We've got three toolrooms waiting for a better way to move moulds and dies than a forklift with its view blocked. I want a battery-powered, flat-decked carrier that one person walks beside and drives by radio remote: lengthwise, sideways and diagonally. It has to carry 5 t, centred and spread over the deck, at 40 m/min. Bases go up to 2.0 x 1.3 m. Keep the vehicle under 3.0 m long, 1.85 m wide and 500 mm high, because the aisles are tight and the presses load low. Empty it must stay under 1.8 t for their 2 t cranes, which will lift it by M20 eye bolts.

It works indoors on concrete, and the driven wheels must keep their grip over joints and steps of 5 mm. A charge should last an eight-hour shift with about two hours of driving. People will be all around it, so it must notice anyone within a metre on any side and, fully loaded at full speed, stop within half a metre. It must also stop if the radio link drops. Safety functions to PL d, please. If it dies with a die aboard, we need to tow it clear, and to swap the battery without unloading.

We're a start-up, so what matters most is getting the first three into users' hands within six months. After that I expect about 60 a year. Aim for €45,000 each in parts and labour, and don't tie up money in tooling while customers are still telling us what to change.

The designer's answer:

**What 5 t asks of the vehicle**

The payload weighs 49 kN. With an empty vehicle of about 1.6 t, 6.6 t moves. Braking it at 1 m/s² takes 6.6 kN; rolling takes about 1.6 kN at an assumed resistance of 0.025. The hard limits are the 500 mm height, grip at every load, and no tooling.

**1. Two steered drive wheels and four castors**

Four steered drives would work: each wheel would carry about 16 kN. But they double the motors, reducers, slewing rings and servo drives, the dearest parts, against a €45,000 aim. Mecanum wheels need no steering, but put the same 16 kN on small rollers that must cross floor joints. I put two steered drive wheels on the centreline, 700 mm either side of the middle, and a twin-wheel castor near each corner. Steering reaches ±120°, so sideways travel at 90° has margin.

**2. Grip that grows with the load**

With rigid castors and sprung drive wheels, each drive wheel would stay at its empty load of 4.6 kN. Its rated pull, 515 N m / 0.13 m = 4.0 kN, would then need a friction of 0.86. So all six wheels are sprung.

- Stiffness: 2 drive units x 4 springs x 61 N/mm + 4 castors x 650 N/mm = 3,090 N/mm.
- Sink under 5 t: 49,050 / 3,090 = 16 mm.
- Drive wheel: 4.6 + 0.244 x 16 = 8.5 kN, so rated pull needs a friction of 0.47.
- Castor: 1.6 + 0.65 x 16 = 12 kN, against a rating of 2,400 kg.

Travel is 25 mm up and, for the drive wheels, 10 mm down. Under a centred load 9 mm of rise remains on average, or about 6 mm at one side's castors in sideways travel, when all four trail the same way.

**3. A frame that fits under 500 mm**

The castor takes 310 mm. A 19 mm pad, a 152 x 102 x 8 mm box beam lying flat, a 12.7 mm deck and 8 mm of rubber bring the top to 451 mm. The same beam on edge would make it 502 mm, over the limit. With a 1 m long die, each beam sees about 8 kN m in the middle, about 80 MPa across its cable hole; S355 yields at 355 MPa.

The deck's hatches span 888 mm between the beams. Under the same die, 1.3 m wide and pressing evenly, they see at most 0.0377 x 888² / 8 / (12.7² / 6) = 138 MPa. Three hatches give access from above. Four blocks, flush with the deck, take the M20 eye bolts.

**4. Traction inside the wheel**

A 3 kW, 9.5 N m servo drives a 60:1 hub reducer in a 260 x 90 mm polyurethane wheel. That gives 570 N m before losses, rated at 515, and 3,000 / 60 x π x 0.26 = 40.8 m/min. The peak of 1,030 N m stays under the reducer's 1,100.

The reducer carries one side of the wheel. A stub on the wheel cover runs in a 6208 bearing on the other, so neither 25.4 mm support block takes the whole load. The bearing's outer ring floats, so the reducer alone locates the wheel. The bearing block comes off with the cover, and the wheel then slides from its hub in place.

**5. Steering against a stationary, loaded tyre**

Twisting a 90 mm wide tyre under 8.5 kN takes roughly 0.6 x 8,500 x 0.09 / 4 = 115 N m. A 400 W servo, a 50:1 right-angle gearbox and a 20-tooth pinion walking round a 110-tooth slewing ring give 275:1 and 280 N m rated. The tooth force is 280 / 0.165 / cos 20° = 1.8 kN, and 3.9 kN at peak; the gearbox's shaft bearings take 4.2 kN. An absolute encoder has its own pinion. Limit switches act at 122° and steel pins at 126°.

**6. Guides that don't jam**

Each drive unit slides on four 35 mm shafts in PTFE-lined bushes 104 mm apart. At rated pull the two bushes on a shaft carry 3.6 and 2.6 kN. At a friction of 0.05, all eight rub with 1.2 kN, against 7.1 kN from the loaded springs.

**7. Changing the battery under a die**

A pack reached through the deck would mean unloading first. The 51.2 V, 150 Ah pack therefore lies in a drawer behind the right door. Its slides run out 864 mm, which brings the pack just clear of the side for a hoist. The pack weighs 72 kg; the slides carry 180 kg.

A key switch lifts both wheel brakes from a separate 24 V battery. Towing eyes fit the tail (M20) and behind either door (M16). Those behind the doors stand upright and are pulled across their thread, which DIN 580 doesn't allow, so swivelling eyes rated for side pull must replace them. With the key alone, nothing would stop 6.6 t on a strap. So a hold-to-run button on a 3 m lead, supplied with the vehicle, plugs into a socket beside the key switch and in series with it: let go, or pull the plug, and both brakes fall in.

That battery can't steer. A portable servo drive with its own 48 V battery, also supplied, takes over a steering motor's lead from the dead drive, half a metre inside the left door, with the isolator off. It turns the wheel only while its button is held, with up to the rated 280 N m against the 115 N m that the loaded tyre asks. It doesn't see the limit switches, so the steel pins are its stop.

**8. Seeing people through the covers**

Six radar scanners, one at each end and two in each flank, look through acrylic or ABS, since steel would block them. Contact edges round the skirt back them up. The scanners see 70° to either side, but someone 0.2 m off a corner stands over 80° from the axes of the nearest two. Each corner needs its own scanner behind plastic, so four more to pay for. Still to be worked out is where each fits between the castor's sweep and the covers, and how the steel there gives way to plastic. At 1 m/s² the stop takes 0.67² / 2 = 0.22 m, plus about 0.07 m of reaction. Four stop buttons and the receiver's two stop relays, which open when the link is lost, feed a separate safety controller.

**9. Cables through a turning joint**

Drive cables leave a clamp on the floating plate, swing over it in one open U and drop into the slewing ring, to a clamp on the turning plate. The 19 mm motor cable is laid out with bends of about 70 mm radius. Moving power cable usually needs at least 7.5 diameters, here 143 mm, so before release the loop must grow or the cable be split into thinner single cores. Limit-switch leads run round the other side. Main supply cables are 35 mm², and every thinner branch is fused where it starts. Behind the 200 A main fuse alone, a short could set the precharge resistor's thin leads alight; each starts at a 2 A fuse on the contactor's stud, as the resistor passes only 51.2 / 47 = 1.1 A.

**How the pieces are made at 60 a year**

- Frame: sawn S355 box and bar and laser-cut plate, welded. Cover threads are tapped after welding, so distortion doesn't move them.
- Covers: 1.9 mm DC01, laser-cut and bent or rolled. A customer's change costs a new cutting file.
- Skirt: 6.35 mm S235, laser-cut.
- Floating plates: laser-cut S355; the ring seat is milled after the brackets are welded on.
- Turning plates and support blocks: cut S355, ground or faced, then bored. Each dowel pair has one round hole and one slot, to absorb error in its spacing.
- Shafts, guide housings, wheel covers: turned C45.
- Steering pinion: hobbed, case-hardened 16MnCr5. Encoder pinion: acetal.
- Windows: laser-cut acrylic and ABS.
- Bought: motors, reducers, slewing rings, wheels, castors, pack, slides, electrics and sensors.

**Assembly and service**

1. Weld, tap and paint the frame.
2. Fit the guide housings; tighten them once the shafts are in.
3. Build each drive unit on the bench, lift it in from below and draw it up with the spring bolts.
4. Bolt on the castors.
5. Fit flank scanners, slide in the pre-wired trays, then the battery drawer.
6. Fit end scanners, walls, side panels, skirt and contact edges.
7. Fit deck, trims and fascia, then hatches, mat and doors. Load-test.

For service, roll back the loose mat and lift a hatch.

**Check against the brief**

- 5 t: worked out above; to be tested.
- Deck: met. The mat is 2,328 x 1,478 mm, and a 2.0 x 1.3 m base fits inside its clipped corners.
- Size: met, 2,692 x 1,640 x 451 mm over the contact edges and mat.
- Mass: estimated at 1.5 t, though the empty wheel loads add up to 1.6 t; to be tested on a scale.
- M20 lifting: met with upright slings. If two of the four bolts carry all 1.6 t, each has 0.8 t of the 1.2 t in DIN 580.
- 40 m/min: to be tested. It is 40.8 at rated motor speed, but the tyre flattens under load and takes part of that 2%.
- Lengthwise, sideways, diagonal: met; they need up to 90° of the 120° steering.
- 5 mm steps: to be tested. The springs have the travel for a centred load, but starting with two loaded castors against a step takes 2 x 12 x 31 / 95 = 7.8 kN, of the 0.6 x 17 = 10 kN that the tyres grip. Sideways the leading castors carry about 13.7 kN each and take 8.9 kN; with 1 kN of rolling, no grip is left over. Stiffer drive springs must be worked out.
- Shift: about 3 kWh for driving, 2.4 kWh for controls and 4 x 6 W x 8 h = 0.2 kWh for the corner scanners, from 7.7 kWh; to be tested.
- Detection at 1 m, stop in 0.5 m, stop on link loss: 0.3 m worked out; to be tested. Detection: missed at the corners.
- PL d: not shown; each safety function must be calculated to ISO 13849-1.
- Towing: to be tested, both the way the drive wheels point and after the portable drive has turned them, with 280 N m against 115. Missed where a wheel's steering servo has itself failed and the way out lies across it, since that wheel still can't be turned. That stays open: the steering gearbox needs an input for a hand crank, within reach under a die.
- Battery change under load: to be tested.
- First three in six months: to be tested against suppliers' delivery times. Nothing waits for moulds or dies.
- €45,000: not costed; suppliers' prices and shop hours have to be added up. Two drive units instead of four, stock sections, bent covers and bought drives serve it.

Trade-offs I accept:

- A load 200 mm off-centre sideways uses nearly all of the castors' 25 mm, and all of it in sideways travel.
- A narrow die standing between the beams needs bearers.
- The castors swing round at each change of direction and nudge the vehicle.
- The cable loop's life, the guide shafts' screwed feet and the radar's loss through the plastic need early tests.

The model that follows still lacks the corner scanners, the gentler cable loop, the stiffer drive springs, the crank input, the hold-to-run button and the portable steering drive. The scanners and the loop hold up its release, since people could be hurt and the motor cable could break; the button and the portable drive must be at hand before the vehicle carries dies down an aisle.

design.py (build123d, millimetres) builds the pieces and their assembly, and ends with product, the parts list, where each made piece names the folder of its shop programs. Its other words: bodies: what moves as one, the first standing still; joins: how the copies of a body hold; joints: a tree, each at 0 in the pose drawn; stops: copies that meet at the end of a range; couples: gears, screws, belts and cables; rolls: how it runs on the floor; springs: their two ends; cables: drawn only; order: each copy with the way it comes from, and how far; show: about six seconds of the product at work; along: threaded on before the wire is fixed; carries: the load of its use; yearly: how many are made in a year; spec: the ratings, loads, sizes and flows of such a product; drives: what moves each axis; tools: tool points with their payload; unit: two parts of one bought reducer or screw. Part 1 of 4:

FILE: design.py
from functools import cache
from math import acos, asin, atan2, cos, degrees, hypot, pi, radians, sin, tan

from build123d import *


SIDES = (1, -1)


def bolt_circle(d, count, start=0):
    return [(d / 2 * cos(radians(a)), d / 2 * sin(radians(a))) for a in (start + 360 * k / count for k in range(count))]


def corners(width, depth, x=0, y=0):
    return [(x + a * width / 2, y + b * depth / 2) for a in SIDES for b in SIDES]


# ---------------------------------------------------------------- stock and standards
SHEET, TRAY_SHEET = 1.9, 3.04
PLATE_6, PLATE_10, PLATE_13, PLATE_16, PLATE_19, PLATE_25 = 6.35, 9.53, 12.7, 15.88, 19.05, 25.4
PITCH = {3: 0.5, 4: 0.7, 5: 0.8, 6: 1, 8: 1.25, 10: 1.5, 12: 1.75, 16: 2, 20: 2.5}  # ISO 261 coarse
CLEAR = {3: 3.4, 4: 4.5, 5: 5.5, 6: 6.6, 8: 9, 10: 11, 12: 13.5, 16: 17.5}  # ISO 273 medium
SUNK_HEAD = 2.24  # ISO 10642: the head is 2.24 d across
DOWEL, DOWEL_SLOT = 8, 9  # ISO 2338; the length of the slot that takes the second of a pair
LEAD_IN = 0.5
SEAM = 1.5  # gap between two covers

# ---------------------------------------------------------------- axes
UNIT_Y = 700
WHEEL_D, WHEEL_W = 260, 90
AXLE_Z = WHEEL_D / 2
STEER, STEER_LIMIT, STEER_STOP = 120, 122, 126
# All six wheels are sprung, so the drive wheels' share grows with the load. The vehicle is drawn empty: 4.6 kN on each drive wheel, 1.6 kN on each castor.
# Under 5 t the frame sinks 16: 8.5 kN on each drive wheel, which puts its rated 515 N m down from a friction of 0.47, and 11.9 kN on each castor.
DROOP, BUMP = 10, 25  # the drive wheels' fall, and every wheel's rise
CASTOR_X, CASTOR_Y, CASTOR_H = 520, 940, 310
CASTOR_D, CASTOR_TRAIL, CASTOR_SWEEP = 200, 80, 198
CASTOR_TOP, CASTOR_BOLTS = (200, 160), (160, 120)

# ---------------------------------------------------------------- frame
BEAM_W, BEAM_H, BEAM_WALL = 152.4, 101.6, 7.938
BEAM_END = 1156
BEAM_Z = CASTOR_H + PLATE_19
BEAM_TOP = BEAM_Z + BEAM_H
BEAM_INNER = CASTOR_X - BEAM_W / 2
BULKHEAD_Y = 356
CROSS_Y = (BULKHEAD_Y - BEAM_W / 2, 1020)
BEAM_SCREWS = (-1090, -750, -420, 0, 420, 750, 1090)
CROSS_SCREWS = (-170, 170)
LIFT_Y, LIFT_BAR, LIFT_H, LIFT_THREAD, LIFT_WAY = 600, 50.8, 104, (20, 35), 60
TOW_Z, TOW_WAY, TOW_X, TOW_THREAD = 120, 42, 750, 16  # for eye bolts, DIN 580: M20 in the tail, M16 behind each door
HATCH_LAP, HATCH_GAP, HATCH_SCREW_X, HATCH_EYES = 50, 1, 474, [(-300, 0), (300, 0)]
HATCH_W = 2 * (BEAM_INNER + HATCH_LAP)
HATCHES = {  # length and places
    "Drive hatch": (CROSS_Y[1] - CROSS_Y[0] - BEAM_W + 2 * HATCH_LAP, [(0, -s * sum(CROSS_Y) / 2) for s in SIDES]),
    "Middle hatch": (2 * CROSS_Y[0] - BEAM_W + 2 * HATCH_LAP, [(0, 0)])}
KEY_HOLE = 18  # in the deck, over each screw of a cover
PAD = (215, 175)
RAIL_X, RAIL_END, RAIL_SCREW_X = 700, 770, 716
FLANGE_X = RAIL_X + 2
RAIL_SCREWS = (-740, -590, -300, -110, 420, 590, 740)
END_BAR = 50.8
END_RAIL_L, END_RAIL_SCREWS = 840, (-345, -115, 115, 345)
END_SILL_L, END_SILL_SCREWS = 1180, (-540, -180, 180, 540)
END_PLATE_X = 620
END_FACE = BEAM_END + PLATE_10
END_RAIL_Y, END_SILL_Y = BEAM_END - END_BAR / 2, END_FACE + END_BAR / 2

# ---------------------------------------------------------------- skin
DECK_TOP, UNDERLAY, MAT = BEAM_TOP + PLATE_13, 2, 6
MAT_Z = DECK_TOP + UNDERLAY
MAT_X, MAT_Y, MAT_SHOULDER = 739, 1164, 814
CORNER_ANGLE, CORNER_R, SHOULDER_R = 17, 60, 40
RIM, RIM_INSET, DECK_INSET = 22, 12, 4  # the covers' flat rim shows 22 wide, and runs on under the mat to lie on the deck
RIM_Z = DECK_TOP
SIDE_X, BAND_Z = 797, 365
BROW_Y, BROW_Z, HIP_R = 1286, 366, 50
CHEEK_LEAN, TAIL_LEAN, TAIL_SLANT = 12.5, 25, 3.5
LEG_SLANT, CHIN_SLANT = 35, 25
NOSE_TILT, NOSE_BAR, NOSE_DROP, NOSE_LEG = 21, 21, 200, 25
LIGHT_X, LENS, LED_W, LED_T = 400, 5, 8, 3
WALL_Y, WALL_X, WALL_R = 1272, 628, 45
RETURN_X, RETURN_Y, RETURN_END, RETURN_Z = 720, 1112, 1000, 205
TAB_W, TAB_Z, TAB_R, TAB_T = 630, 198, 55, 12
DOOR_Y, DOOR_W = 135, 405
STOP_Y, STOP_Z, STOP_HOLE = (-675, 750), 333, 22.5  # IEC 60947-5-1 hole for 22 mm buttons
SKIRT_Z, SKIRT_X, SKIRT_ANGLE, SKIRT_R = 55, 810, 20, 45
SKIRT_Y, SKIRT_SHOULDER = {-1: 1352, 1: 1320}, {-1: 1035, 1: 990}  # front, rear
SKIRT_SPLIT = 670
EDGE_W, EDGE_Z, EDGE_LIP, EDGE_CLIP = 10, 40, 14, (4, 2)
BEND_R = 2 * SHEET  # outside
SILL_Z = SKIRT_Z + SHEET
RAIL_TOP = BAND_Z - SHEET
TONGUE_Z = BROW_Z - SHEET * sin(radians(NOSE_TILT)) - (NOSE_BAR + BEND_R * tan(radians(45 - NOSE_TILT / 2))) * cos(radians(NOSE_TILT))
DOOR_SCREWS = [(DOOR_Y + s * 160, z) for s in (-1, 1) for z in (SILL_Z + PLATE_16 / 2, RAIL_TOP - PLATE_16 / 2)]
DOOR_THREAD = (6, 12)
LEG_SCREW, TAIL_SCREW = (765, -1012), (713, 1015)
WELD_NUT, WELD_NUT_HOLE, WELD_NUT_PILOT = (8, 14, 6.5), 10.5, 0.9  # DIN 929 M8
WINDOW_W, WINDOW_Z = 540, (218, 290)  # behind the centre plate
ISOLATOR_AT, SOCKET_AT, ANTENNA_AT, RELEASE_AT, PENDANT_AT = (-170, 220), (-285, 220), (-130, 314), (-250, 314), (-195, 314)  # y and z on the left side
ISOLATOR_D, SOCKET_D, ANTENNA_D = 32, 50, 16
FACING, BUTTON_WAY = 2, 31
FLANK_X, FLANK_Y, FLANK_WINDOW, FLANK_Z = 764, 560, (170, 88), 301  # two scanners in each flank, behind the facings
LEFT_FITTINGS = [  # place, hole in the panel, hole in its facing
    (ISOLATOR_AT, ISOLATOR_D + 0.5, 50), (SOCKET_AT, SOCKET_D + 0.5, 68), (ANTENNA_AT, ANTENNA_D + 0.5, 52), (RELEASE_AT, STOP_HOLE, BUTTON_WAY),
    (PENDANT_AT, STOP_HOLE, BUTTON_WAY)]

EDGE_LEAD = (-620, 1200)  # where the contact edge's lead passes the skirt

# ---------------------------------------------------------------- traction (along the axle, from the wheel's middle)
RIM_D, RIM_RECESS, HUB_D, HUB_FLANGE, COVER_T = 210, 192, 150, 14, 10
RIM_SCREWS = bolt_circle(172, 8)
HIDDEN_SCREWS, DRIVER_WAY = RIM_SCREWS[1:4], 28  # the three behind the bearing block, and its holes for them
BLOCK_X, BLOCK_W, BLOCK_SCREWS, BLOCK_DOWELS = 58, 194, (-80, -44, 44, 80), (-62, 62)
SUPPORT_SCREWS = (-45, -15, 15, 45)  # of the bearing block: reached through the slewing ring
BLOCK_FACE, BLOCK_MID = BLOCK_X + PLATE_25, BLOCK_X + PLATE_25 / 2
NOTCH_W, NOTCH_Z = 62, 215
MOTOR_FLANGE, MOTOR_PILOT, MOTOR_SHAFT, MOTOR_L, MOTOR_FOOT = 130, 110, 22, 150, 13  # 130 servo flange: pilot 110, four M8 on 145
MOTOR_SCREWS = bolt_circle(145, 4, 45)
REDUCER_SCREWS = bolt_circle(165, 4, 22.5) + bolt_circle(165, 4, -22.5)
TRACTION_RATIO = 60
BRAKE_D, BRAKE_L, BRAKE_SHAFT, BRAKE_SCREWS = 126, 48, 20, bolt_circle(112, 3, 90)
ENCODER_SHAFT, ENCODER_SCREWS = 10, bolt_circle(58, 2)
HOOD_D, HOOD_L, HOOD_FLANGE, HOOD_WALL, HOOD_FOOT, HOOD_SCREWS = 80, 35, 104, 3, 5, bolt_circle(92, 3, 30)
HOOD_LEAD, HOOD_WAY = (45, 16), 12  # angle and height of the cable's hole in the side, and its size
BEARING_ID, BEARING_OD, BEARING_W, BEARING_PROUD, BEARING_FLOAT = 40, 80, 18, 3, 0.5  # 6208
SEAL_ID, SEAL_OD, SEAL_W = 50, 70, 8  # DIN 3760
BEARING_X = BLOCK_FACE + BEARING_PROUD - BEARING_W
CAP_D, CAP_L, CAP_FOOT, CAP_DEPTH, CAP_SCREWS = 118, 20, 10, 16, bolt_circle(102, 4, 45)
O_RING = 2
STUB_WASHER, STUB_THREAD = (50, 4.76), (10, 20)
BLOCK_THREAD, DOWEL_DEPTH, DOWEL_SEAT = (10, 22), 16, 14

# ---------------------------------------------------------------- steering
TURN_Z, TURN_R, HORN_W, HORN_R, LUG_R = 270, 140, 100, 252, 33
TURN_SKIM = 0.5  # ground off each face of the turning plate
TURN_T = PLATE_19 - 2 * TURN_SKIM
TURN_TOP = TURN_Z + TURN_T
MODULE, RING_TEETH, PINION_TEETH, BACKLASH = 3, 110, 20, 0.4
PINION_Y = MODULE * (RING_TEETH + PINION_TEETH) / 2
RACE_BORE, RACE_SPLIT, RACE_H, RING_LIFT, RING_H, RING_FACE = 195, 262, 40, 8, 50, 28
INNER_SCREWS, INNER_DOWELS = bolt_circle(228, 12), bolt_circle(228, 2, 75)
OUTER_SCREWS, OUTER_DOWELS = bolt_circle(295, 12, 15), bolt_circle(295, 2, 90)
CABLE_WAY = (69, 46, NOTCH_W)  # middle, length and width of the opening in the turning plate
STEER_RATIO = 50
GEARBOX, GEARBOX_PILOT, GEARBOX_SHAFT, GEARBOX_DROP, GEARBOX_NOSE = 76, 70, 22, 115, 68  # size 75 planetary: pilot 70, four M6 on 85, shaft 22 x 36
GEARBOX_SHOULDER, GEARBOX_END, GEARBOX_NECK, GEARBOX_THREAD = 20, 56, 28, (8, 19)
GEARBOX_SCREWS = bolt_circle(85, 4, 45)
SERVO, SERVO_PILOT, SERVO_SHAFT, SERVO_L, SERVO_FOOT = 60, 50, 14, 105, 8  # 60 servo flange: pilot 50, four M5 on 70
SERVO_SCREWS = bolt_circle(70, 4, 45)
PINION_Z = (GEARBOX_SHOULDER, GEARBOX_END + 0.5)  # the teeth from and to, above the gearbox's face
KEY, KEY_SEAT, KEY_WAY = 6, 3.5, 2.8  # DIN 6885, shafts of 17 to 22
PINION_WASHER = (30, 3.04)
ANGLE_D, ANGLE_PILOT, ANGLE_SCREWS = 58, 36, bolt_circle(48, 3, 90)  # 58 clamping flange: pilot 36 x 10, three M4 on 48, shaft 10 x 20
ANGLE_SHOULDER, ANGLE_END = 10, 30
PICKUP_HUB, PICKUP_Z = 30, (11, 26, 41)  # hub's end, and the teeth from and to, above the encoder's face
PIN_R, PIN_D, PIN_L, PIN_THREAD, SENSOR_D = 246, 25.4, 60, (10, 20), 12
COLLARS = {  # the bought units' clamping collars: screw, its distance from the axis, its height, and its head's distance from the slit
    "Encoder collar screw": (3, 8.5, 26.5, 3), "Gearbox collar screw": (5, 12.5, -13, 4), "Reducer collar screw": (5, 16.5, 51, 6)}

# ---------------------------------------------------------------- suspension
RING_SEAT, RING_SKIM = 324, 1.5  # the slewing ring's seat, milled after welding
FLOAT_Z = TURN_TOP + RING_H - RING_SKIM
FLOAT_TOP = FLOAT_Z + PLATE_19
FLOAT_W, FLOAT_L, FLOAT_BORE, PINION_WAY = 530, 410, 200, 72
BRACKET_L, BRACKET_H, BRACKET_W, BRACKET_T = 320, 127, 114.3, 15.875  # the leg ends below the floating plate's top: the step takes a fillet weld
FOOT_Z, POST_X, GUIDE_Y, SPRING_Y = 231, 335, 125, 40
SPRING_OD, SPRING_WIRE, SPRING_COILS, SPRING_FITTED, SPRING_FREE = 52, 8, 8, 124, 137  # 61 N/mm
SEAT_Z, SEAT_X, SEAT_L = FOOT_Z + SPRING_FITTED, 287, 370
SEAT_TOP = SEAT_Z + PLATE_19
GUIDE_D, GUIDE_PLAY, GUIDE_L, GUIDE_THREAD = 35, 0.1, 173, (12, 20)  # the chrome leaves 0.08 of the play
SPIGOT_D, SPIGOT_PLAY, SPIGOT_L = 25, 0.05, 12
SPOT_FACE, SHAFT_SPOT, HOUSING_SPOT = 1, 40, 100  # depth and sizes of the faces that are milled after welding
BUSH_D, BUSH_L = 39, 20  # ISO 3547
WIPER_D, WIPER_L, WIPER_SEAT = 42, 4, 4.5
HOUSING_D, HOUSING_L, HOUSING_FLANGE, HOUSING_FOOT, HOUSING_SCREWS = 56, 134, 92, 12, bolt_circle(74, 4, 45)
HOUSING_Z = FOOT_Z + BUMP
TUBE_D, TUBE_WALL, TUBE_L = 31.75, 7.938, SEAT_TOP + DROOP - FOOT_Z
HOUSING_WAY, TUBE_WAY = HOUSING_D + 1, 34
STOP_WASHER = (48, PLATE_6)
CLAMP_AT, CLAMP_L, CLAMP_H, CLAMP_SCREWS, CLAMP_BITE = (130, 180), 90, 14, (-37, 37), 0.4
DROP_X, CLAMP_POST_SCREWS = 60, (-20, 20)  # the second clamp, on the turning plate
CLAMP_POST_X = DROP_X - CLAMP_H - PLATE_19 / 2
CLAMP_WAYS = {"angle": (-24, 7), "brake": (-15, 6), "motor": (0, 19), "encoder": (15.5, 7), "servo": (26, 9)}  # place and size of each cable
LOOP_START, LOOP_CORNER, LOOP_R = 145, (230, -145), 70  # the motor cable's loop: where it swings outward, its far corner, and its bends
LOOP_SPREAD, LOOP_BANK = 2, 0.5  # the cables beside it fan out and bank, as shares of their distance from it in the clamps

# ---------------------------------------------------------------- electrics
FLOOR_TOP = SILL_Z + PLATE_6
TRAY_TOP, TRAY_EDGE = FLOOR_TOP + PLATE_6, 15
TRAYS = {"Power tray": ((0, -210), (1280, 270), (-70, 110)), "Control tray": ((-440, 170), (500, 330), (-130, 10))}  # middle, size, screws along each end
DEVICES = {  # tray, places, screw size and screws of each bought unit
    "Traction drive": ("Power tray", [(190, -275), (-190, -275)], 5, corners(186, 110)),
    "Bus bar": ("Power tray", [(-45, -262)], 5, [(0, -68), (0, 68)]),
    "Drive fuse block": ("Power tray", [(35, -262)], 5, [(0, -68), (0, 68)]),
    "Service fuse block": ("Power tray", [(-290, -150)], 5, [(-58, 0), (58, 0)]),
    "Buffer battery": ("Power tray", [(-500, -120)], 5, [(-86, 0), (86, 0)]),
    "Main fuse": ("Power tray", [(480, -155)], 5, [(-62, 0), (62, 0)]),
    "Contactor": ("Power tray", [(-120, -125), (15, -125), (-470, -270)], 5, [(0, -38), (0, 38)]),
    "Precharge resistor": ("Power tray", [(110, -125)], 5, [(0, -38), (0, 38)]),
    "Converter": ("Power tray", [(255, -125)], 5, corners(156, 70)),
    "Steering drive": ("Control tray", [(-305, 65), (-305, 172)], 5, corners(128, 66)),
    "Safety controller": ("Control tray", [(-335, 280)], 5, [(-103, 0), (103, 0)]),
    "Radio receiver": ("Control tray", [(-560, 280)], 5, [(-72, 0), (72, 0)]),
    "Terminal block": ("Control tray", [(-560, 180)], 5, [(-68, 0), (68, 0)]),
}
DEVICE_FOOT = 5
BOARD, BOARD_R, BOARD_AT, BOARD_HOLES, STANDOFF = (160, 100, 1.6), 3, (-555, 75), corners(150, 90), (4.2, 16)
BOARD_PLUGS = {"supply": (-52, 38), "outputs": (-15, 38), "radio": (20, 38), "bus": (52, 38), "front limits": (15, -38), "rear limits": (50, -38)}
PACK, PACK_AT, PACK_SCREWS, PACK_EYES = (700, 340, 228), (310, DOOR_Y), corners(600, 120), [(-250, 0), (250, 0)]
PACK_SOCKET, PACK_PLUG_Z, PLUG_L, PLUG_NOSE = (46, 90, 84), 165, 100, (30, 35, 66)  # DIN 43589, on the door's end of the pack
PACK_HANDLE = (50, 160, 65, 16)  # reach, length, height and bar
DRAWER, DRAWER_Z, DRAWER_LIP, DRAWER_SCREWS = (720, 354), 82, 60, (-300, -100, 100, 300)
SLIDE, SLIDE_X, SLIDE_Z, RUNNER = (864, 19, 76), 352, 116, (9.5, 50)  # telescopic; it runs out its whole length
CRADLE_SHEET, CRADLE_L, CRADLE_X, CRADLE_FOOT, CRADLE_SCREWS, CRADLE_FEET = 4.76, 780, 306, 50, (-330, -110, 110, 330), [(-374, -28), (374, -28)]
CRADLE_Y = DRAWER[1] / 2 + SLIDE[1]
PACK_Z = DRAWER_Z + TRAY_SHEET
MAIN_WAY, SIDE_WAY, SMALL_WAY, BEAM_WAY = (CLAMP_AT[0], 275, 80), (660, 290), 25, 130  # cable holes in bulkheads and beams
SCANNER, SCANNER_Y, SCANNER_Z, SCANNER_SCREWS = (100, 45, 80), 1240, 214, corners(80, 26)
SHELF_W, SHELF_H, SHELF_SCREWS = 160, 80, corners(124, 32, 0, SCANNER_Z + 45)
HUB_AT, HUB_SCREWS = (-300, 260), [(-62, 0), (62, 0)]  # the distributor on each end plate
HORN_AT, HORN_SCREWS = (300, 260), [(-46, 0), (46, 0)]


# ================================================================ helpers
X, Y, Z = Vector(1, 0, 0), Vector(0, 1, 0), Vector(0, 0, 1)
ON_BASE = (Align.CENTER, Align.CENTER, Align.MIN)
UNDER_TOP = (Align.CENTER, Align.CENTER, Align.MAX)


def toward(point, way):
    """A place at the point with its z axis along the way: a screw put there has its head on that side."""
    return Location(Plane(origin=point, z_dir=way))


def turned(*profile, axis=Axis.Z):
    """A body of revolution from its half section: (radius, height) about z, or (length, radius) about x."""
    with BuildPart() as body:
        with BuildSketch(Plane.XZ):
            Polygon(*profile, align=None)
        revolve(axis=axis)
    return body.part


@cache
def led_in(d, depth):
    """A reamed or bored hole with its lead-in and the drill's point, going down from z = 0."""
    return turned((0, 0), (d / 2 + LEAD_IN, 0), (d / 2, -LEAD_IN), (d / 2, -depth), (0, -depth - 0.3 * d))


def dowel_holes(spots, z, way, depth):
    """For two dowels that enter from that side: a reamed hole, and a slot that points at it and so takes up any error in their distance."""
    hole, slot = (Vector(*spot, z) for spot in spots)
    mouth = Plane(origin=slot, x_dir=hole - slot, z_dir=-way)
    with BuildPart() as holes:
        with BuildSketch(mouth):
            SlotOverall(DOWEL_SLOT + 2 * LEAD_IN, DOWEL + 2 * LEAD_IN)
        extrude(amount=LEAD_IN, taper=45)
        with BuildSketch(mouth):
            SlotOverall(DOWEL_SLOT, DOWEL)
        extrude(amount=depth)
        with Locations(toward(hole, way)):
            add(led_in(DOWEL, depth))
    return holes.part


@cache
def tapped(size, depth):
    """A blind thread going down from z = 0, drilled three pitches deeper."""
    core, floor = round(size - PITCH[size] + 0.01, 1) / 2, depth + 3 * PITCH[size]
    return turned((0, 0), (size / 2, 0), (size / 2, -depth), (core, -depth), (core, -floor), (0, -floor - 0.6 * core))


def at_x(x, way=1):
    return Plane(origin=X * x, z_dir=X * way)


def at_y(y, way=1):
    return Plane(origin=Y * y, z_dir=Y * way)


def at_z(z, way=1):
    return Plane(origin=Z * z, z_dir=Z * way)


def meet(*planes):
    """The point that three planes share."""
    a, b, c = (p.z_dir for p in planes)
    da, db, dc = (p.z_dir.dot(p.origin) for p in planes)
    return (b.cross(c) * da + c.cross(a) * db + a.cross(b) * dc) / a.dot(b.cross(c))


def mitre(own, other):
    """Where a cover in its own plane ends, half a seam short of the cover in the other plane."""
    square = Plane(origin=(0, 0, 0), z_dir=own.z_dir.cross(other.z_dir))
    return Plane(origin=meet(own, other, square), z_dir=own.z_dir - other.z_dir).offset(SEAM / 2)


def folded(facets, thickness=SHEET, wide=()):
    """Bent sheet from its outer facets, each a plane and the planes round it. Two facets that name each other are joined by a bend,
    of one thickness inside, or of the outside radius that wide gives as (facet, facet, radius)."""
    def bounds_of(plane):
        return next((bounds for p, bounds in facets if p is plane), [])

    def bent(a, b):
        return any(p is a for p in bounds_of(b))

    def radius(a, b):
        return next((r for p, q, r in wide if {id(p), id(q)} == {id(a), id(b)}), 2 * thickness)

    def centre(a, b):
        way = a.z_dir.cross(b.z_dir).normalized()
        return meet(a.offset(-radius(a, b)), b.offset(-radius(a, b)), Plane(origin=(0, 0, 0), z_dir=way)), way

    def flat_end(a, b):
        return Plane(origin=centre(a, b)[0], z_dir=centre(a, b)[1].cross(a.z_dir)) if bent(a, b) else b

    def ends(a, b):
        """The two ends of the bend as facet a sees them: the point, and the bound there."""
        bounds = bounds_of(a)
        k = [p is b for p in bounds].index(True)
        return [(meet(a, flat_end(a, b), flat_end(a, p)), p) for p in (bounds[k - 1], bounds[(k + 1) % len(bounds)])]

    with BuildPart() as sheet:
        for k, (a, bounds) in enumerate(facets):
            for b in [p for p, _ in facets[:k] if bent(a, p)]:
                (origin, way), r = centre(a, b), radius(a, b)
                spans = [sorted(((point.dot(way), bound) for point, bound in ends(p, q)), key=lambda end: end[0]) for p, q in ((a, b), (b, a))]
                start, stop = max(s[0][0] for s in spans), min(s[1][0] for s in spans)
                normals = (a.z_dir, (a.z_dir + b.z_dir).normalized(), b.z_dir)
                slanted = r > 2 * thickness and all(p[1] is q[1] for p, q in zip(*spans))
                if slanted:
                    arc = Edge.make_three_point_arc(*(origin + way * (start - 2 * r) + n * r for n in normals))
                    skin = Face.extrude(arc, way * (stop - start + 4 * r))
                    for _, bound in spans[0]:
                        skin = skin.split(bound, Keep.TOP if bound.to_local_coords(skin.center()).Z > 0 else Keep.BOTTOM)
                    add(Solid.thicken(skin, thickness if skin.normal_at().dot(normals[1]) < 0 else -thickness))
                else:
                    outer, inner = ([origin + way * start + n * d for n in normals] for d in (r, r - thickness))
                    rim = [Edge.make_three_point_arc(*outer), Edge.make_line(outer[2], inner[2]), Edge.make_three_point_arc(*inner), Edge.make_line(inner[0], outer[0])]
                    extrude(Face(Wire(rim)), amount=stop - start, dir=way)
            cuts = [flat_end(a, b) for b in bounds]
            extrude(Face(Wire.make_polygon([meet(a, p, q) for p, q in zip(cuts, cuts[1:] + cuts[:1])])), amount=thickness, dir=-a.z_dir)
    return sheet.part


def plan(half_width, half_length, shoulder, angle, end_r, shoulder_r, grow=0):
    """The outline with four clipped corners that deck, rims and skirt have, grown outward."""
    x, y = half_width + grow, half_length + grow
    knee = shoulder + grow * tan(radians(angle / 2))
    tip = x - (y - knee) * tan(radians(angle))
    with BuildSketch() as outline:
        Polygon((tip, -y), (x, -knee), (x, knee), (tip, y), (-tip, y), (-x, knee), (-x, -knee), (-tip, -y), align=None)
        ends, knees = [v for v in outline.vertices() if abs(v.Y) > y - 1], [v for v in outline.vertices() if abs(v.Y) < y - 1]
        fillet(ends, end_r)
        if shoulder_r:
            fillet([v for v in outline.vertices() if any((v.center() - k.center()).length < 0.01 for k in knees)], shoulder_r)
    return outline.sketch


def deck_plan(grow=0, end_r=CORNER_R, shoulder_r=SHOULDER_R):
    return plan(MAT_X, MAT_Y, MAT_SHOULDER, CORNER_ANGLE, end_r, shoulder_r, grow)


def skirt_plan(end, grow=0):
    return plan(SKIRT_X, SKIRT_Y[end], SKIRT_SHOULDER[end], SKIRT_ANGLE, SKIRT_R + grow, SKIRT_R + grow, grow)


# ================================================================ skin: the planes that the covers lie in (side: 1 right, -1 left; end: -1 front, 1 rear)
RIM_X, RIM_Y = MAT_X + RIM, MAT_Y + RIM
RIM_SHOULDER = MAT_SHOULDER + RIM * tan(radians(CORNER_ANGLE / 2))
RIM_INNER = MAT_X - RIM_INSET


def band_plane(side):
    return Plane(origin=(side * RIM_X, 0, RIM_Z), z_dir=(side * (RIM_Z - BAND_Z), 0, SIDE_X - RIM_X))


def brow_plane(end):
    return Plane(origin=(0, end * RIM_Y, RIM_Z), z_dir=(0, end * (RIM_Z - BROW_Z), BROW_Y - RIM_Y))


def corner_plane(side, end):
    lean, angle = radians(CHEEK_LEAN if end < 0 else TAIL_LEAN), radians(CORNER_ANGLE)
    return Plane(origin=(side * RIM_X, end * RIM_SHOULDER, RIM_Z), z_dir=(side * cos(angle), end * sin(angle), tan(lean)))


def nose_plane(end=-1):
    """The undercut face below the brow: its y runs up the slope, and is 0 at the brow's edge."""
    return Plane(origin=(0, end * BROW_Y, BROW_Z), x_dir=X * -end, z_dir=(0, end * cos(radians(NOSE_TILT)), -sin(radians(NOSE_TILT))))


def leg_seam():
    """Parts the fascia's cheek from the shoulder trim's leg; faces the front."""
    return Plane(origin=(0, -RIM_SHOULDER, RIM_Z), z_dir=(0, -cos(radians(LEG_SLANT)), sin(radians(LEG_SLANT))))


def chin_plane():
    return Plane(origin=nose_plane().from_local_coords((0, -NOSE_DROP)), z_dir=(0, sin(radians(CHIN_SLANT)), cos(radians(CHIN_SLANT))))


def tail_edge_plane():
    """The lower edge of the tail's corner facets, which falls a little from the band to the nose."""
    return Plane(origin=(0, RIM_SHOULDER, BAND_Z), z_dir=(0, sin(radians(TAIL_SLANT)), cos(radians(TAIL_SLANT))))


def tail_wall_plane(side):
    edge = meet(corner_plane(side, 1), at_z(BAND_Z), at_x(side * SIDE_X))
    return Plane(origin=edge, z_dir=(side * cos(radians(CORNER_ANGLE)), sin(radians(CORNER_ANGLE)), 0)).offset(-2 * SHEET)


def nose_corner(end, drop):
    """The half width of the nose, so far down its slope."""
    nose = nose_plane(end)
    return meet(nose, corner_plane(1, end), Plane(origin=nose.from_local_coords((0, -drop)), z_dir=nose.y_dir)).X


def light_outline(end, inset=0, start=LIGHT_X):
    """The right light in the nose's plane: along the brow, and at the front down the cheek."""
    top, bottom = nose_corner(end, 0), nose_corner(end, NOSE_DROP)
    flare = (bottom - top) / NOSE_DROP
    bar = [(start + inset, -inset), (start + inset, inset - NOSE_BAR)]
    knee = (top + flare * inset - inset, -inset)
    with BuildSketch() as outline:
        if end < 0:
            low, inner = NOSE_DROP - inset, top - NOSE_LEG + inset
            crook = (inner + flare * (NOSE_BAR - inset), inset - NOSE_BAR)
            Polygon(*bar, crook, (inner + flare * low, -low), (top + flare * low - inset, -low), knee, align=None)
            fillet(outline.vertices().sort_by_distance((*crook, 0))[0], 20 + inset)
            fillet(outline.vertices().sort_by_distance((*knee, 0))[0], HIP_R - 5 - inset)
        else:
            Polygon(*bar, (top - NOSE_LEG - inset, inset - NOSE_BAR), (top - NOSE_LEG - inset, -inset), align=None)
    return outline.sketch


@cache
def make_mat():
    with BuildPart() as mat:
        extrude(deck_plan(), amount=MAT)
    return mat.part


@cache
def make_underlay():
    """Bonded under the mat; it lies between the covers' rims, and so keeps the mat in place."""
    with BuildPart() as underlay:
        extrude(deck_plan(-RIM_INSET - SEAM, CORNER_R - RIM_INSET), amount=UNDERLAY)
    return underlay.part


DECK_SCREWS = [(s * CASTOR_X, y) for s in SIDES for y in BEAM_SCREWS] + [(x, s * y) for s in SIDES for y in CROSS_Y for x in CROSS_SCREWS]
LIFT_POINTS = corners(2 * CASTOR_X + BEAM_W + LIFT_BAR, 2 * LIFT_Y)
RAIL_FIXINGS = [(s * RAIL_SCREW_X, y) for s in SIDES for y in RAIL_SCREWS]
NOSE_FIXINGS = [(s * x, -s * END_RAIL_Y) for s in SIDES for x in END_RAIL_SCREWS]


def hatch_screws(name):
    return corners(2 * HATCH_SCREW_X, HATCHES[name][0] - 2 * HATCH_LAP)


HATCH_FIXINGS = [(x + u, y + v) for name, (_, places) in HATCHES.items() for x, y in places for u, v in hatch_screws(name)]


@cache
def make_deck():
    with BuildPart() as deck:
        with BuildSketch():
            add(deck_plan(-DECK_INSET, CORNER_R - DECK_INSET))
            for length, places in HATCHES.values():  # under the mat
                with Locations(*places):
                    RectangleRounded(HATCH_W, length, 20, mode=Mode.SUBTRACT)
            with Locations(*LIFT_POINTS):
                RectangleRounded(LIFT_WAY, LIFT_WAY, 5, mode=Mode.SUBTRACT)
            with Locations(*RAIL_FIXINGS, *NOSE_FIXINGS):
                Circle(KEY_HOLE / 2, mode=Mode.SUBTRACT)
        extrude(amount=-PLATE_13)
        with Locations(*DECK_SCREWS):
            CounterSinkHole(CLEAR[8] / 2, SUNK_HEAD * 8 / 2, counter_sink_angle=90)
    return deck.part


@cache
def make_hatch(name):
    """Lies on the beams on all four sides; two M10 threads take eye bolts."""
    with BuildPart() as hatch:
        with BuildSketch():
            RectangleRounded(HATCH_W - 2 * HATCH_GAP, HATCHES[name][0] - 2 * HATCH_GAP, 20)
            with Locations(*HATCH_EYES):
                Circle(10 / 2, mode=Mode.SUBTRACT)
        extrude(amount=-PLATE_13)
        with Locations(*hatch_screws(name)):
            CounterSinkHole(CLEAR[8] / 2, SUNK_HEAD * 8 / 2, counter_sink_angle=90)
    return hatch.part


@cache
def make_rim():
    """The flat top of the fascia and of the tail trim, welded to the shell and ground flush."""
    with BuildPart() as rim:
        with BuildSketch():
            add(deck_plan(RIM, CORNER_R - 5, 0))
            add(deck_plan(-RIM_INSET, CORNER_R - RIM_INSET, 0), mode=Mode.SUBTRACT)
            with Locations((0, -RIM_SHOULDER - SEAM)):
                Rectangle(2 * SIDE_X, BROW_Y, align=(Align.CENTER, Align.MAX), mode=Mode.INTERSECT)
        extrude(amount=SHEET)
    return rim.part


def end_shell(end):
    """The brow with its two corner facets."""
    brow, top, nose = brow_plane(end), at_z(RIM_Z), nose_plane(end)
    right, left = (corner_plane(s, end) for s in SIDES)
    facets = [(brow, [top, right, nose, left])]
    for side, corner in zip(SIDES, (right, left)):
        edges = [leg_seam().offset(SEAM / 2), chin_plane()] if end < 0 else [mitre(corner, band_plane(side)), tail_edge_plane()]
        facets.append((corner, [top, *edges, nose, brow]))
    return folded(facets, wide=[(brow, right, HIP_R), (brow, left, HIP_R)])


@cache
def make_fascia():
    with BuildPart() as fascia:
        add(end_shell(-1))
    return fascia.part


@cache
def make_tail_trim():
    with BuildPart() as trim:
        add(end_shell(1))
    return trim.part


def nose(end):
    """Closes the brow from below, carries the lights, and reaches in to the frame with its tongue; drawn at the front."""
    back = nose_plane()
    face, tongue = back.offset(SHEET), at_z(TONGUE_Z, -1)
    edges = [at_x(s * (LIGHT_X - 5)) for s in SIDES]
    with BuildPart() as plate:
        add(folded([(face, [Plane(origin=back.origin, z_dir=back.y_dir), edges[0], tongue, edges[1]]), (tongue, [face, edges[0], at_y(END_BAR - BEAM_END), edges[1]])]))
        with BuildSketch(back):
            add(light_outline(end, start=LIGHT_X - 5))
            add(light_outline(end, (NOSE_BAR - LED_W - 1) / 2), mode=Mode.SUBTRACT)
            mirror(about=Plane.YZ)
        extrude(amount=SHEET)
        with Locations(*[(x, -END_RAIL_Y, TONGUE_Z) for x in END_RAIL_SCREWS]):
            Cylinder(CLEAR[8] / 2, SHEET, align=ON_BASE, mode=Mode.SUBTRACT)
    return plate.part


@cache
def make_fascia_nose():
    return nose(-1)


@cache
def make_tail_nose():
    return nose(1)


def light_part(end, inset, thickness):
    with BuildPart() as part:
        extrude(light_outline(end, inset), amount=thickness, dir=Z)
    return part.part


@cache
def make_corner_lens():
    return light_part(-1, 0, LENS)


@cache
def make_tail_lens():
    return light_part(1, 0, LENS)


def shoulder_trim():
    """The right band: flat rim, sloping face, a flange that lies on the rail, and the leg that runs down to the skirt."""
    band, leg, top, flange, foot = band_plane(1), corner_plane(1, -1), at_z(RIM_Z + SHEET), at_z(BAND_Z, -1), at_z(SKIRT_Z, -1)
    with BuildPart() as trim:
        add(folded([
            (band, [top, mitre(band, corner_plane(1, 1)), flange, leg]),
            (top, [band, at_y(RIM_SHOULDER - SEAM), at_x(RIM_INNER), at_y(2 * SEAM - RIM_SHOULDER)]),
            (flange, [band, at_y(RAIL_END), at_x(FLANGE_X), at_y(RAIL_SCREWS[0] - 14)]),
            (leg, [band, mitre(leg, at_x(SIDE_X)), foot, leg_seam().offset(-SEAM / 2)]),
            (foot, [leg, at_y(LEG_SCREW[1] + 18), at_x(LEG_SCREW[0] - 14), at_y(LEG_SCREW[1] - 18)]),
        ]))
        with Locations(*[(RAIL_SCREW_X, y, BAND_Z) for y in RAIL_SCREWS]):
            Cylinder(CLEAR[8] / 2, SHEET, align=ON_BASE, mode=Mode.SUBTRACT)
        with Locations((*LEG_SCREW, SKIRT_Z)):
            Cylinder(WELD_NUT_HOLE / 2, SHEET, align=ON_BASE, mode=Mode.SUBTRACT)
    return trim.part


@cache
def make_right_trim():
    return shoulder_trim()


@cache
def make_left_trim():
    with BuildPart() as trim:
        add(mirror(make_right_trim(), Plane.YZ, mode=Mode.PRIVATE))
    return trim.part


def end_wall(end):
    """The recessed wall with round corners; its flanges are clamped under the nose's tongue and over the skirt."""
    face, top, bottom, low = at_y(end * WALL_Y, end), at_z(TONGUE_Z), at_z(SKIRT_Z, -1), at_z(SKIRT_Z + BEND_R)
    if end < 0:
        wings = [Plane(origin=(s * WALL_X, -WALL_Y, 0), z_dir=(s * (WALL_Y - RETURN_Y), WALL_X - RETURN_X, 0)) for s in SIDES]
    else:
        wings = [tail_wall_plane(s) for s in SIDES]
    facets = [(face, [top, wings[0], bottom, wings[1]]),
              (top, [face, at_x(LIGHT_X - 5), at_y(end * (BEAM_END - END_BAR)), at_x(5 - LIGHT_X)]),
              (bottom, [face, at_x(END_SILL_L / 2), at_y(end * END_FACE), at_x(-END_SILL_L / 2)])]
    wide = [(face, wing, WALL_R) for wing in wings]
    for side, wing in zip(SIDES, wings):
        if end < 0:
            back = at_x(side * RETURN_X, side)
            slope = Plane(origin=(0, -RETURN_Y, RETURN_Z), z_dir=(0, TONGUE_Z - BEND_R - RETURN_Z, WALL_Y - WALL_R / 2 - RETURN_Y))
            facets += [(wing, [slope, back, low, face]), (back, [at_z(RETURN_Z), at_y(-RETURN_END), low, wing])]
        else:
            foot = at_z(SKIRT_Z, -1)
            facets += [(wing, [at_z(BAND_Z - SEAM), mitre(wing, at_x(side * SIDE_X, side)), foot, face]),
                       (foot, [wing, at_y(TAIL_SCREW[1] - 60), wing.offset(-34), at_y(TAIL_SCREW[1] + 60)])]
    with BuildPart() as wall:
        add(folded(facets, wide=wide))
        with Locations(*[(x, end * END_RAIL_Y, TONGUE_Z - SHEET) for x in END_RAIL_SCREWS], *[(x, end * END_SILL_Y, SKIRT_Z) for x in END_SILL_SCREWS]):
            Cylinder(CLEAR[8] / 2, SHEET, align=ON_BASE, mode=Mode.SUBTRACT)
        if end > 0:
            with Locations(*[(s * TAIL_SCREW[0], TAIL_SCREW[1], SKIRT_Z) for s in SIDES]):
                Cylinder(WELD_NUT_HOLE / 2, SHEET, align=ON_BASE, mode=Mode.SUBTRACT)
        with BuildSketch(Plane.XZ.offset(-end * WALL_Y)):  # the scanner's opening
            with Locations((0, sum(WINDOW_Z) / 2)):
                RectangleRounded(WINDOW_W, WINDOW_Z[1] - WINDOW_Z[0], 20)
            if end > 0:
                with Locations((0, TOW_Z)):
                    Circle(TOW_WAY / 2)
        extrude(amount=SHEET, both=True, mode=Mode.SUBTRACT)
    return wall.part


@cache
def make_front_wall():
    return end_wall(-1)


@cache
def make_rear_wall():
    return end_wall(1)


@cache
def make_centre_plate():
    """Opaque acrylic, through which the radar scanner looks."""
    with BuildPart() as plate:
        with BuildSketch() as outline:
            Rectangle(TAB_W, TONGUE_Z - 0.5 - TAB_Z, align=(Align.CENTER, Align.MIN))
            fillet(outline.vertices().group_by(Axis.Y)[0], TAB_R)
        extrude(amount=TAB_T)
    return plate.part


def panel_bounds(side, end):
    """A side panel's face, its edge at the door, and its edge at the corner."""
    face = at_x(side * SIDE_X, side)
    return face, at_y(DOOR_Y + end * (DOOR_W / 2 + 2 * SEAM)), mitre(face, corner_plane(side, -1) if end < 0 else tail_wall_plane(side))


def side_panel(side, end, fittings=()):
    """From the door to the corner; its flanges are clamped on the upper rail and under the lower one."""
    (face, jamb, corner), top, bottom = panel_bounds(side, end), at_z(BAND_Z), at_z(SKIRT_Z, -1)
    with BuildPart() as panel:
        add(folded([(face, [top, jamb, bottom, corner]),
                    (top, [face, jamb, at_x(side * FLANGE_X), at_y(RAIL_END if end > 0 else RAIL_SCREWS[0] - 14)]),
                    (bottom, [face, jamb, at_x(side * FLANGE_X), at_y(end * RAIL_END)])]))
        with Locations(*[(side * RAIL_SCREW_X, y, BAND_Z) for y in RAIL_SCREWS if (y - DOOR_Y) * end > 0]):
            Hole(CLEAR[8] / 2)
        for (y, z), d, _ in [((STOP_Y[end > 0], STOP_Z), STOP_HOLE, BUTTON_WAY), *fittings]:
            with Locations(toward((side * SIDE_X, y, z), X * side)):
                Hole(d / 2, SHEET)
        with BuildSketch(Plane.YZ.offset(side * SIDE_X)):  # the scanner's opening
            with Locations((end * FLANK_Y, FLANK_Z)):
                RectangleRounded(*FLANK_WINDOW, 12)
        extrude(amount=SHEET, both=True, mode=Mode.SUBTRACT)
    return panel.part


def facing(end, fittings=()):
    """The black plastic skin of a side panel, through which its radar scanner looks; it lies on x = 0."""
    face, jamb, corner = panel_bounds(1, end)
    bounds = [at_z(BAND_Z - 0.5), jamb, at_z(SKIRT_Z + 0.5), corner.offset(0.5)]
    with BuildPart() as skin:
        with BuildSketch(Plane.YZ):
            Polygon(*[tuple(meet(face, p, q))[1:] for p, q in zip(bounds, bounds[1:] + bounds[:1])][::end], align=None)
            for spot, _, d in [((STOP_Y[end > 0], STOP_Z), STOP_HOLE, BUTTON_WAY), *fittings]:
                with Locations(spot):
                    Circle(d / 2, mode=Mode.SUBTRACT)
        extrude(amount=FACING, dir=X)
    return skin.part


@cache
def make_right_facing():
    return facing(-1)


@cache
def make_left_facing():
    return facing(-1, LEFT_FITTINGS)


@cache
def make_rear_facing():
    return facing(1)


@cache
def make_right_front_panel():
    return side_panel(1, -1)


@cache
def make_right_rear_panel():
    return side_panel(1, 1)


@cache
def make_left_front_panel():
    return side_panel(-1, -1, LEFT_FITTINGS)


@cache
def make_left_rear_panel():
    return side_panel(-1, 1)


@cache
def make_door():
    """Drawn on the right, about its own middle; two returns stiffen it between the rails."""
    face, jambs = at_x(SIDE_X), [at_y(s * DOOR_W / 2, s) for s in SIDES]
    with BuildPart() as door:
        add(folded([(face, [at_z(BAND_Z - 0.5), jambs[0], at_z(SKIRT_Z + 0.5), jambs[1]]),
                    *[(jamb, [face, at_z(RAIL_TOP - PLATE_16 - 5), at_x(SIDE_X - 18), at_z(SILL_Z + PLATE_16 + 5)]) for jamb in jambs]]))
        with Locations(*[toward((SIDE_X, y - DOOR_Y, z), X) for y, z in DOOR_SCREWS]):
            Hole(CLEAR[6] / 2, SHEET)
    return door.part


def end_skirt(end):
    """Drawn at the front; open where the castors and the drive unit sweep."""
    screw = LEG_SCREW if end < 0 else TAIL_SCREW
    with BuildPart() as skirt:
        with BuildSketch(Plane.XY.offset(SKIRT_Z)):
            add(skirt_plan(end))
            with Locations((0, -SKIRT_SPLIT - SEAM / 2)):
                Rectangle(2 * SKIRT_Y[end], SKIRT_Y[end], align=(Align.CENTER, Align.MAX), mode=Mode.INTERSECT)
            RectangleRounded(2 * RAIL_X, 2 * BEAM_END, 185, mode=Mode.SUBTRACT)
            with Locations(*[(s * CASTOR_X, -CASTOR_Y) for s in SIDES]):
                Circle(CASTOR_SWEEP, mode=Mode.SUBTRACT)
            with Locations(*[(x, -END_SILL_Y) for x in END_SILL_SCREWS], *[(s * x, -abs(y)) for s in SIDES for x, y in (screw, (RAIL_SCREW_X, RAIL_SCREWS[0]))]):
                Circle(CLEAR[8] / 2, mode=Mode.SUBTRACT)
            with Locations((-end * EDGE_LEAD[0], -EDGE_LEAD[1])):
                Circle(SMALL_WAY / 2, mode=Mode.SUBTRACT)
        extrude(amount=-PLATE_6)
    return skirt.part


@cache
def make_front_skirt():
    return end_skirt(-1)


@cache
def make_rear_skirt():
    return end_skirt(1)


@cache
def make_side_skirt():
    with BuildPart() as skirt:
        with BuildSketch():
            with Locations((RAIL_X, 0)):
                Rectangle(SKIRT_X - RAIL_X, 2 * SKIRT_SPLIT - SEAM, align=(Align.MIN, Align.CENTER))
            with Locations(*[(RAIL_SCREW_X, y) for y in RAIL_SCREWS[1:-1]]):
                Circle(CLEAR[8] / 2, mode=Mode.SUBTRACT)
            with Locations((TOW_X, DOOR_Y)):
                Circle(CLEAR[TOW_THREAD] / 2, mode=Mode.SUBTRACT)
        extrude(amount=PLATE_6 / 2, both=True)
    return skirt.part


@cache
def make_contact_edge(end):
    """Bought to length: half the way round the skirt. Its steel-cored foot clips over the skirt's edge and pulls off again; drawn at the front."""
    top = SKIRT_Z + EDGE_CLIP[1]
    with BuildPart() as edge:
        with BuildSketch(Plane.XY.offset(EDGE_Z)):
            add(skirt_plan(end, EDGE_W))
        extrude(amount=top - EDGE_Z)
        fillet(edge.edges().group_by(Axis.Z)[0] + edge.edges().group_by(Axis.Z)[-1], 4)
        with BuildSketch(Plane.XY.offset(SKIRT_Z)):
            add(skirt_plan(end))
        extrude(amount=-PLATE_6, mode=Mode.SUBTRACT)
        with BuildSketch(Plane.XY.offset(SKIRT_Z)):
            add(skirt_plan(end, -EDGE_CLIP[0]))
        extrude(amount=EDGE_CLIP[1], mode=Mode.SUBTRACT)
        extrude(skirt_plan(end, -EDGE_LIP), amount=SKIRT_Z, mode=Mode.SUBTRACT)
        split(bisect_by=at_y(-SEAM / 2, -1))
    return edge.part


# ================================================================ frame
def box_beam(length):
    """Along y, with its top at z = 0."""
    with BuildPart() as beam:
        with BuildSketch(Plane.XZ):
            with Locations((0, -BEAM_H / 2)):
                RectangleRounded(BEAM_W, BEAM_H, 2 * BEAM_WALL)
                RectangleRounded(BEAM_W - 2 * BEAM_WALL, BEAM_H - 2 * BEAM_WALL, BEAM_WALL, mode=Mode.SUBTRACT)
        extrude(amount=length / 2, both=True)
    return beam.part


BEAM_FIXINGS = [(x + CASTOR_X, y) for x, y in DECK_SCREWS + HATCH_FIXINGS if x < -BEAM_INNER]


@cache
def make_main_beam():
    """The left one; the right one is the same, turned end for end."""
    with BuildPart() as beam:
        add(box_beam(2 * BEAM_END))
        with Locations(*BEAM_FIXINGS):
            Hole(8 / 2, BEAM_WALL)  # M8
        with Locations((0, BEAM_WAY, -BEAM_H)):
            Hole(SMALL_WAY / 2, BEAM_WALL)
    return beam.part


@cache
def make_cross_member():
    with BuildPart() as beam:
        add(box_beam(2 * BEAM_INNER))
        with Locations(*[(0, y) for y in CROSS_SCREWS]):
            Hole(8 / 2, BEAM_WALL)  # M8
    return beam.part

@cache
def make_bulkhead():
    """Lies flat: its y is the height above the floor. The beams and the rails sit in its notches."""
    tip, sill, ledge, inner, outer = SIDE_X - 27, SILL_Z + PLATE_16, RAIL_TOP - PLATE_16, BEAM_INNER - 0.3, BEAM_INNER + BEAM_W + 0.3
    half = [(RAIL_X, SILL_Z), (RAIL_X, sill), (tip, sill), (tip, ledge), (RAIL_X, ledge), (RAIL_X, BEAM_TOP), (outer, BEAM_TOP), (outer, BEAM_Z), (inner, BEAM_Z), (inner, BEAM_Z + 40)]
    with BuildPart() as plate:
        with BuildSketch():
            Polygon(*half, *[(-x, y) for x, y in reversed(half)], align=None)
            with Locations(MAIN_WAY[:2]):
                Circle(MAIN_WAY[2] / 2, mode=Mode.SUBTRACT)
            with Locations(*[(s * SIDE_WAY[0], SIDE_WAY[1]) for s in SIDES]):
                Circle(SMALL_WAY / 2, mode=Mode.SUBTRACT)
            with Locations(*[(s * (430 + 26 * k), 200) for s in SIDES for k in range(-5, 6)]):  # vents of the electrics bay
                SlotOverall(130, 11, rotation=90, mode=Mode.SUBTRACT)
        extrude(amount=PLATE_10 / 2, both=True)
    return plate.part


END_FIXINGS = {6: SHELF_SCREWS, 5: [(at[0] + x, at[1] + y) for at, screws in ((HUB_AT, HUB_SCREWS), (HORN_AT, HORN_SCREWS)) for x, y in screws]}


@cache
def make_end_plate():
    """Lies flat: its y is the height above the floor. It caps the main beams and carries the scanner."""
    half = [(END_PLATE_X, SILL_Z), (END_PLATE_X, BEAM_TOP), (END_RAIL_L / 2, BEAM_TOP), (END_RAIL_L / 2, TONGUE_Z - SHEET)]
    with BuildPart() as plate:
        with BuildSketch():
            Polygon(*half, *[(-x, y) for x, y in reversed(half)], align=None)
            with Locations(*[(s * 330, 155) for s in SIDES]):
                RectangleRounded(420, 100, 30, mode=Mode.SUBTRACT)
            with Locations((-CASTOR_X, BEAM_Z + BEAM_H / 2)):
                Circle(SMALL_WAY / 2, mode=Mode.SUBTRACT)
            for size, spots in END_FIXINGS.items():
                with Locations(*spots):
                    Circle(size / 2, mode=Mode.SUBTRACT)  # tapped
        extrude(amount=PLATE_10 / 2, both=True)
    return plate.part


def tray_screws(name):
    _, (length, _), spots = TRAYS[name]
    return [(s * (length / 2 - TRAY_EDGE), y) for s in SIDES for y in spots]


TRAY_SCREWS = [(TRAYS[name][0][0] + x, TRAYS[name][0][1] + y) for name in TRAYS for x, y in tray_screws(name)]
CRADLE_FIXINGS = [(CRADLE_X + x, DOOR_Y + s * (CRADLE_Y + y)) for s in SIDES for x, y in CRADLE_FEET]
FLANK_FIXINGS = [(FLANK_X + v, s * FLANK_Y + u) for s in SIDES for u, v in SCANNER_SCREWS]


@cache
def make_floor():
    with BuildPart() as floor:
        Box(2 * RAIL_X, 2 * BULKHEAD_Y, PLATE_6, align=UNDER_TOP)
        with Locations(*TRAY_SCREWS):
            Hole(6 / 2)  # M6
        with Locations(*CRADLE_FIXINGS):
            Hole(8 / 2)  # M8
    return floor.part


@cache
def make_side_rail():
    """Upper and lower, right and, turned over, left. It stands out to the door, which is screwed to its edge.
    The flank's scanners hang under the upper one; the lower one takes a towing eye."""
    edge, pad = SIDE_X - 2 * BEND_R, DOOR_W / 2 - 10
    with BuildPart() as rail:
        with BuildSketch():
            Polygon((RAIL_X, -RAIL_END), (edge, -RAIL_END), (edge, DOOR_Y - pad - 6), (SIDE_X - SHEET, DOOR_Y - pad), (SIDE_X - SHEET, DOOR_Y + pad),
                    (edge, DOOR_Y + pad + 6), (edge, RAIL_END), (RAIL_X, RAIL_END), align=None)
            with Locations(*[(RAIL_SCREW_X, y) for y in RAIL_SCREWS]):
                Circle(8 / 2, mode=Mode.SUBTRACT)  # M8
            with Locations((TOW_X, DOOR_Y)):
                Circle(TOW_THREAD / 2, mode=Mode.SUBTRACT)  # M16
        extrude(amount=PLATE_16 / 2, both=True)
        with Locations(*[toward((x, y, s * PLATE_16 / 2), Z * s) for s in SIDES for x, y in FLANK_FIXINGS]):
            CounterSinkHole(CLEAR[5] / 2, SUNK_HEAD * 5 / 2, PLATE_16, counter_sink_angle=90)
        with Locations(*[toward((SIDE_X - SHEET, y, 0), X) for y in sorted({y for y, _ in DOOR_SCREWS})]):
            add(tapped(*DOOR_THREAD), mode=Mode.SUBTRACT)
    return rail.part


def end_bar(length, screws):
    with BuildPart() as bar:
        Box(length, END_BAR, BRACKET_T)
        with Locations(*[(x, 0) for x in screws]):
            Hole(8 / 2)  # M8
    return bar.part


@cache
def make_end_rail():
    return end_bar(END_RAIL_L, END_RAIL_SCREWS)


@cache
def make_end_sill():
    return end_bar(END_SILL_L, END_SILL_SCREWS)


@cache
def make_castor_pad():
    with BuildPart() as pad:
        with BuildSketch():
            RectangleRounded(*PAD, 15)
            with Locations(*corners(*CASTOR_BOLTS)):
                Circle(12 / 2, mode=Mode.SUBTRACT)  # M12
        extrude(amount=PLATE_19)
    return pad.part


GUIDES, SPRINGS = corners(2 * POST_X, 2 * GUIDE_Y), corners(2 * POST_X, 2 * SPRING_Y)


@cache
def make_spring_seat():
    """Its origin lies on the line of the guides and springs."""
    with BuildPart() as seat:
        with BuildSketch() as outline:
            with Locations((SEAT_X - POST_X, 0)):
                Rectangle(BEAM_INNER - SEAT_X, SEAT_L, align=(Align.MIN, Align.CENTER))
            fillet(outline.vertices().group_by(Axis.X)[0], 20)
            with Locations(*[(0, s * SPRING_Y) for s in SIDES]):
                Circle(TUBE_WAY / 2, mode=Mode.SUBTRACT)
            with Locations(*[(0, s * GUIDE_Y) for s in SIDES]):
                Circle(HOUSING_WAY / 2, mode=Mode.SUBTRACT)
                with Locations(*HOUSING_SCREWS):
                    Circle(CLEAR[8] / 2, mode=Mode.SUBTRACT)
        extrude(amount=PLATE_19)
        with Locations(*[(0, s * GUIDE_Y) for s in SIDES]):
            Cylinder(HOUSING_SPOT / 2, SPOT_FACE, align=ON_BASE, mode=Mode.SUBTRACT)
    return seat.part


@cache
def make_lifting_block():
    """Flush with the deck, or as the tow block just behind the rear wall, so that an eye bolt's collar seats on it."""
    with BuildPart() as block:
        Box(LIFT_BAR, LIFT_BAR, LIFT_H, align=UNDER_TOP)
        add(tapped(*LIFT_THREAD), mode=Mode.SUBTRACT)
    return block.part


# ================================================================ suspension
def washer(outside, bore, thickness):
    with BuildPart() as disc:
        Cylinder(outside / 2, thickness, align=ON_BASE)
        Hole(bore / 2)
    return disc.part


def pin_place(angle, d):
    """Where a pin of that size touches the horn's flank when the unit is steered so far."""
    a = radians(angle) + asin((HORN_W + d) / 2 / PIN_R)
    return [(s * round(PIN_R * sin(a), 1), round(PIN_R * cos(a), 1)) for s in SIDES]


STOP_PINS, SENSORS = pin_place(STEER_STOP, PIN_D), pin_place(STEER_LIMIT, 0)
CLAMP_FIXINGS = [(CLAMP_AT[0] + x, CLAMP_AT[1]) for x in CLAMP_SCREWS]


@cache
def make_floating_plate():
    with BuildPart() as plate:
        with BuildSketch() as outline:
            Rectangle(FLOAT_W, FLOAT_L)
            chamfer(outline.vertices(), (FLOAT_L - BRACKET_L) / 2)
            Circle(FLOAT_BORE / 2, mode=Mode.SUBTRACT)
            with Locations(*[(s * PINION_Y, 0) for s in SIDES]):  # steered to 90 degrees, the pinions lift out here
                Circle(PINION_WAY / 2, mode=Mode.SUBTRACT)
        extrude(amount=PLATE_19)
        Cylinder(RING_SEAT / 2, RING_SKIM, align=ON_BASE, mode=Mode.SUBTRACT)
        for spots, d in ((OUTER_SCREWS + STOP_PINS, CLEAR[10]), (SENSORS, SENSOR_D + 0.5), (CLAMP_FIXINGS, 6)):
            with Locations(*spots):
                Hole(d / 2)
        add(dowel_holes(OUTER_DOWELS, RING_SKIM, -Z, PLATE_19), mode=Mode.SUBTRACT)
    return plate.part


@cache
def make_angle_bracket():
    """Along y, with its heel on the y axis."""
    with BuildPart() as bracket:
        with BuildSketch(Plane.XZ):
            Polygon((0, 0), (BRACKET_W, 0), (BRACKET_W, BRACKET_T), (BRACKET_T, BRACKET_T), (BRACKET_T, BRACKET_H), (0, BRACKET_H), align=None)
        extrude(amount=BRACKET_L / 2, both=True)
        with Locations(*[(POST_X - FLOAT_W / 2, s * GUIDE_Y, BRACKET_T - SPOT_FACE) for s in SIDES]):
            Cylinder(SHAFT_SPOT / 2, SPOT_FACE, align=ON_BASE, mode=Mode.SUBTRACT)
            add(led_in(SPIGOT_D, BRACKET_T), mode=Mode.SUBTRACT)
        with Locations(*[(POST_X - FLOAT_W / 2, s * SPRING_Y) for s in SIDES]):
            Hole(12 / 2)  # M12
    return bracket.part


@cache
def make_guide_shaft():
    r, spigot = (GUIDE_D - GUIDE_PLAY) / 2, (SPIGOT_D - SPIGOT_PLAY) / 2
    with BuildPart() as shaft:
        add(turned((0, -SPIGOT_L), (spigot - 1, -SPIGOT_L), (spigot, 1 - SPIGOT_L), (spigot, 0), (r, 0), (r, GUIDE_L - 3), (r - 1.5, GUIDE_L), (0, GUIDE_L)))
        with Locations(toward((0, 0, -SPIGOT_L), -Z)):
            add(tapped(*GUIDE_THREAD), mode=Mode.SUBTRACT)
    return shaft.part


@cache
def make_guide_housing():
    """Its flange's face is z = 0. A bush and a wiper go into each end, and the room between the bushes is packed with grease."""
    low, r, bore, seat = HOUSING_Z - SEAT_Z - SPOT_FACE, HOUSING_D / 2, BUSH_D / 2, WIPER_D / 2
    top = low + HOUSING_L
    mouth = [(seat + LEAD_IN, 0), (seat, LEAD_IN), (seat, WIPER_SEAT), (bore + LEAD_IN, WIPER_SEAT), (bore, WIPER_SEAT + LEAD_IN)]
    with BuildPart() as housing:
        add(turned((r - 1, low), (r, low + 1), (r, -HOUSING_FOOT), (HOUSING_FLANGE / 2, -HOUSING_FOOT), (HOUSING_FLANGE / 2, 0), (r, 0), (r, top - 1), (r - 1, top),
                   *[(x, top - z) for x, z in mouth], *[(x, low + z) for x, z in reversed(mouth)]))
        with Locations(*HOUSING_SCREWS):
            Hole(8 / 2)  # M8
    return housing.part
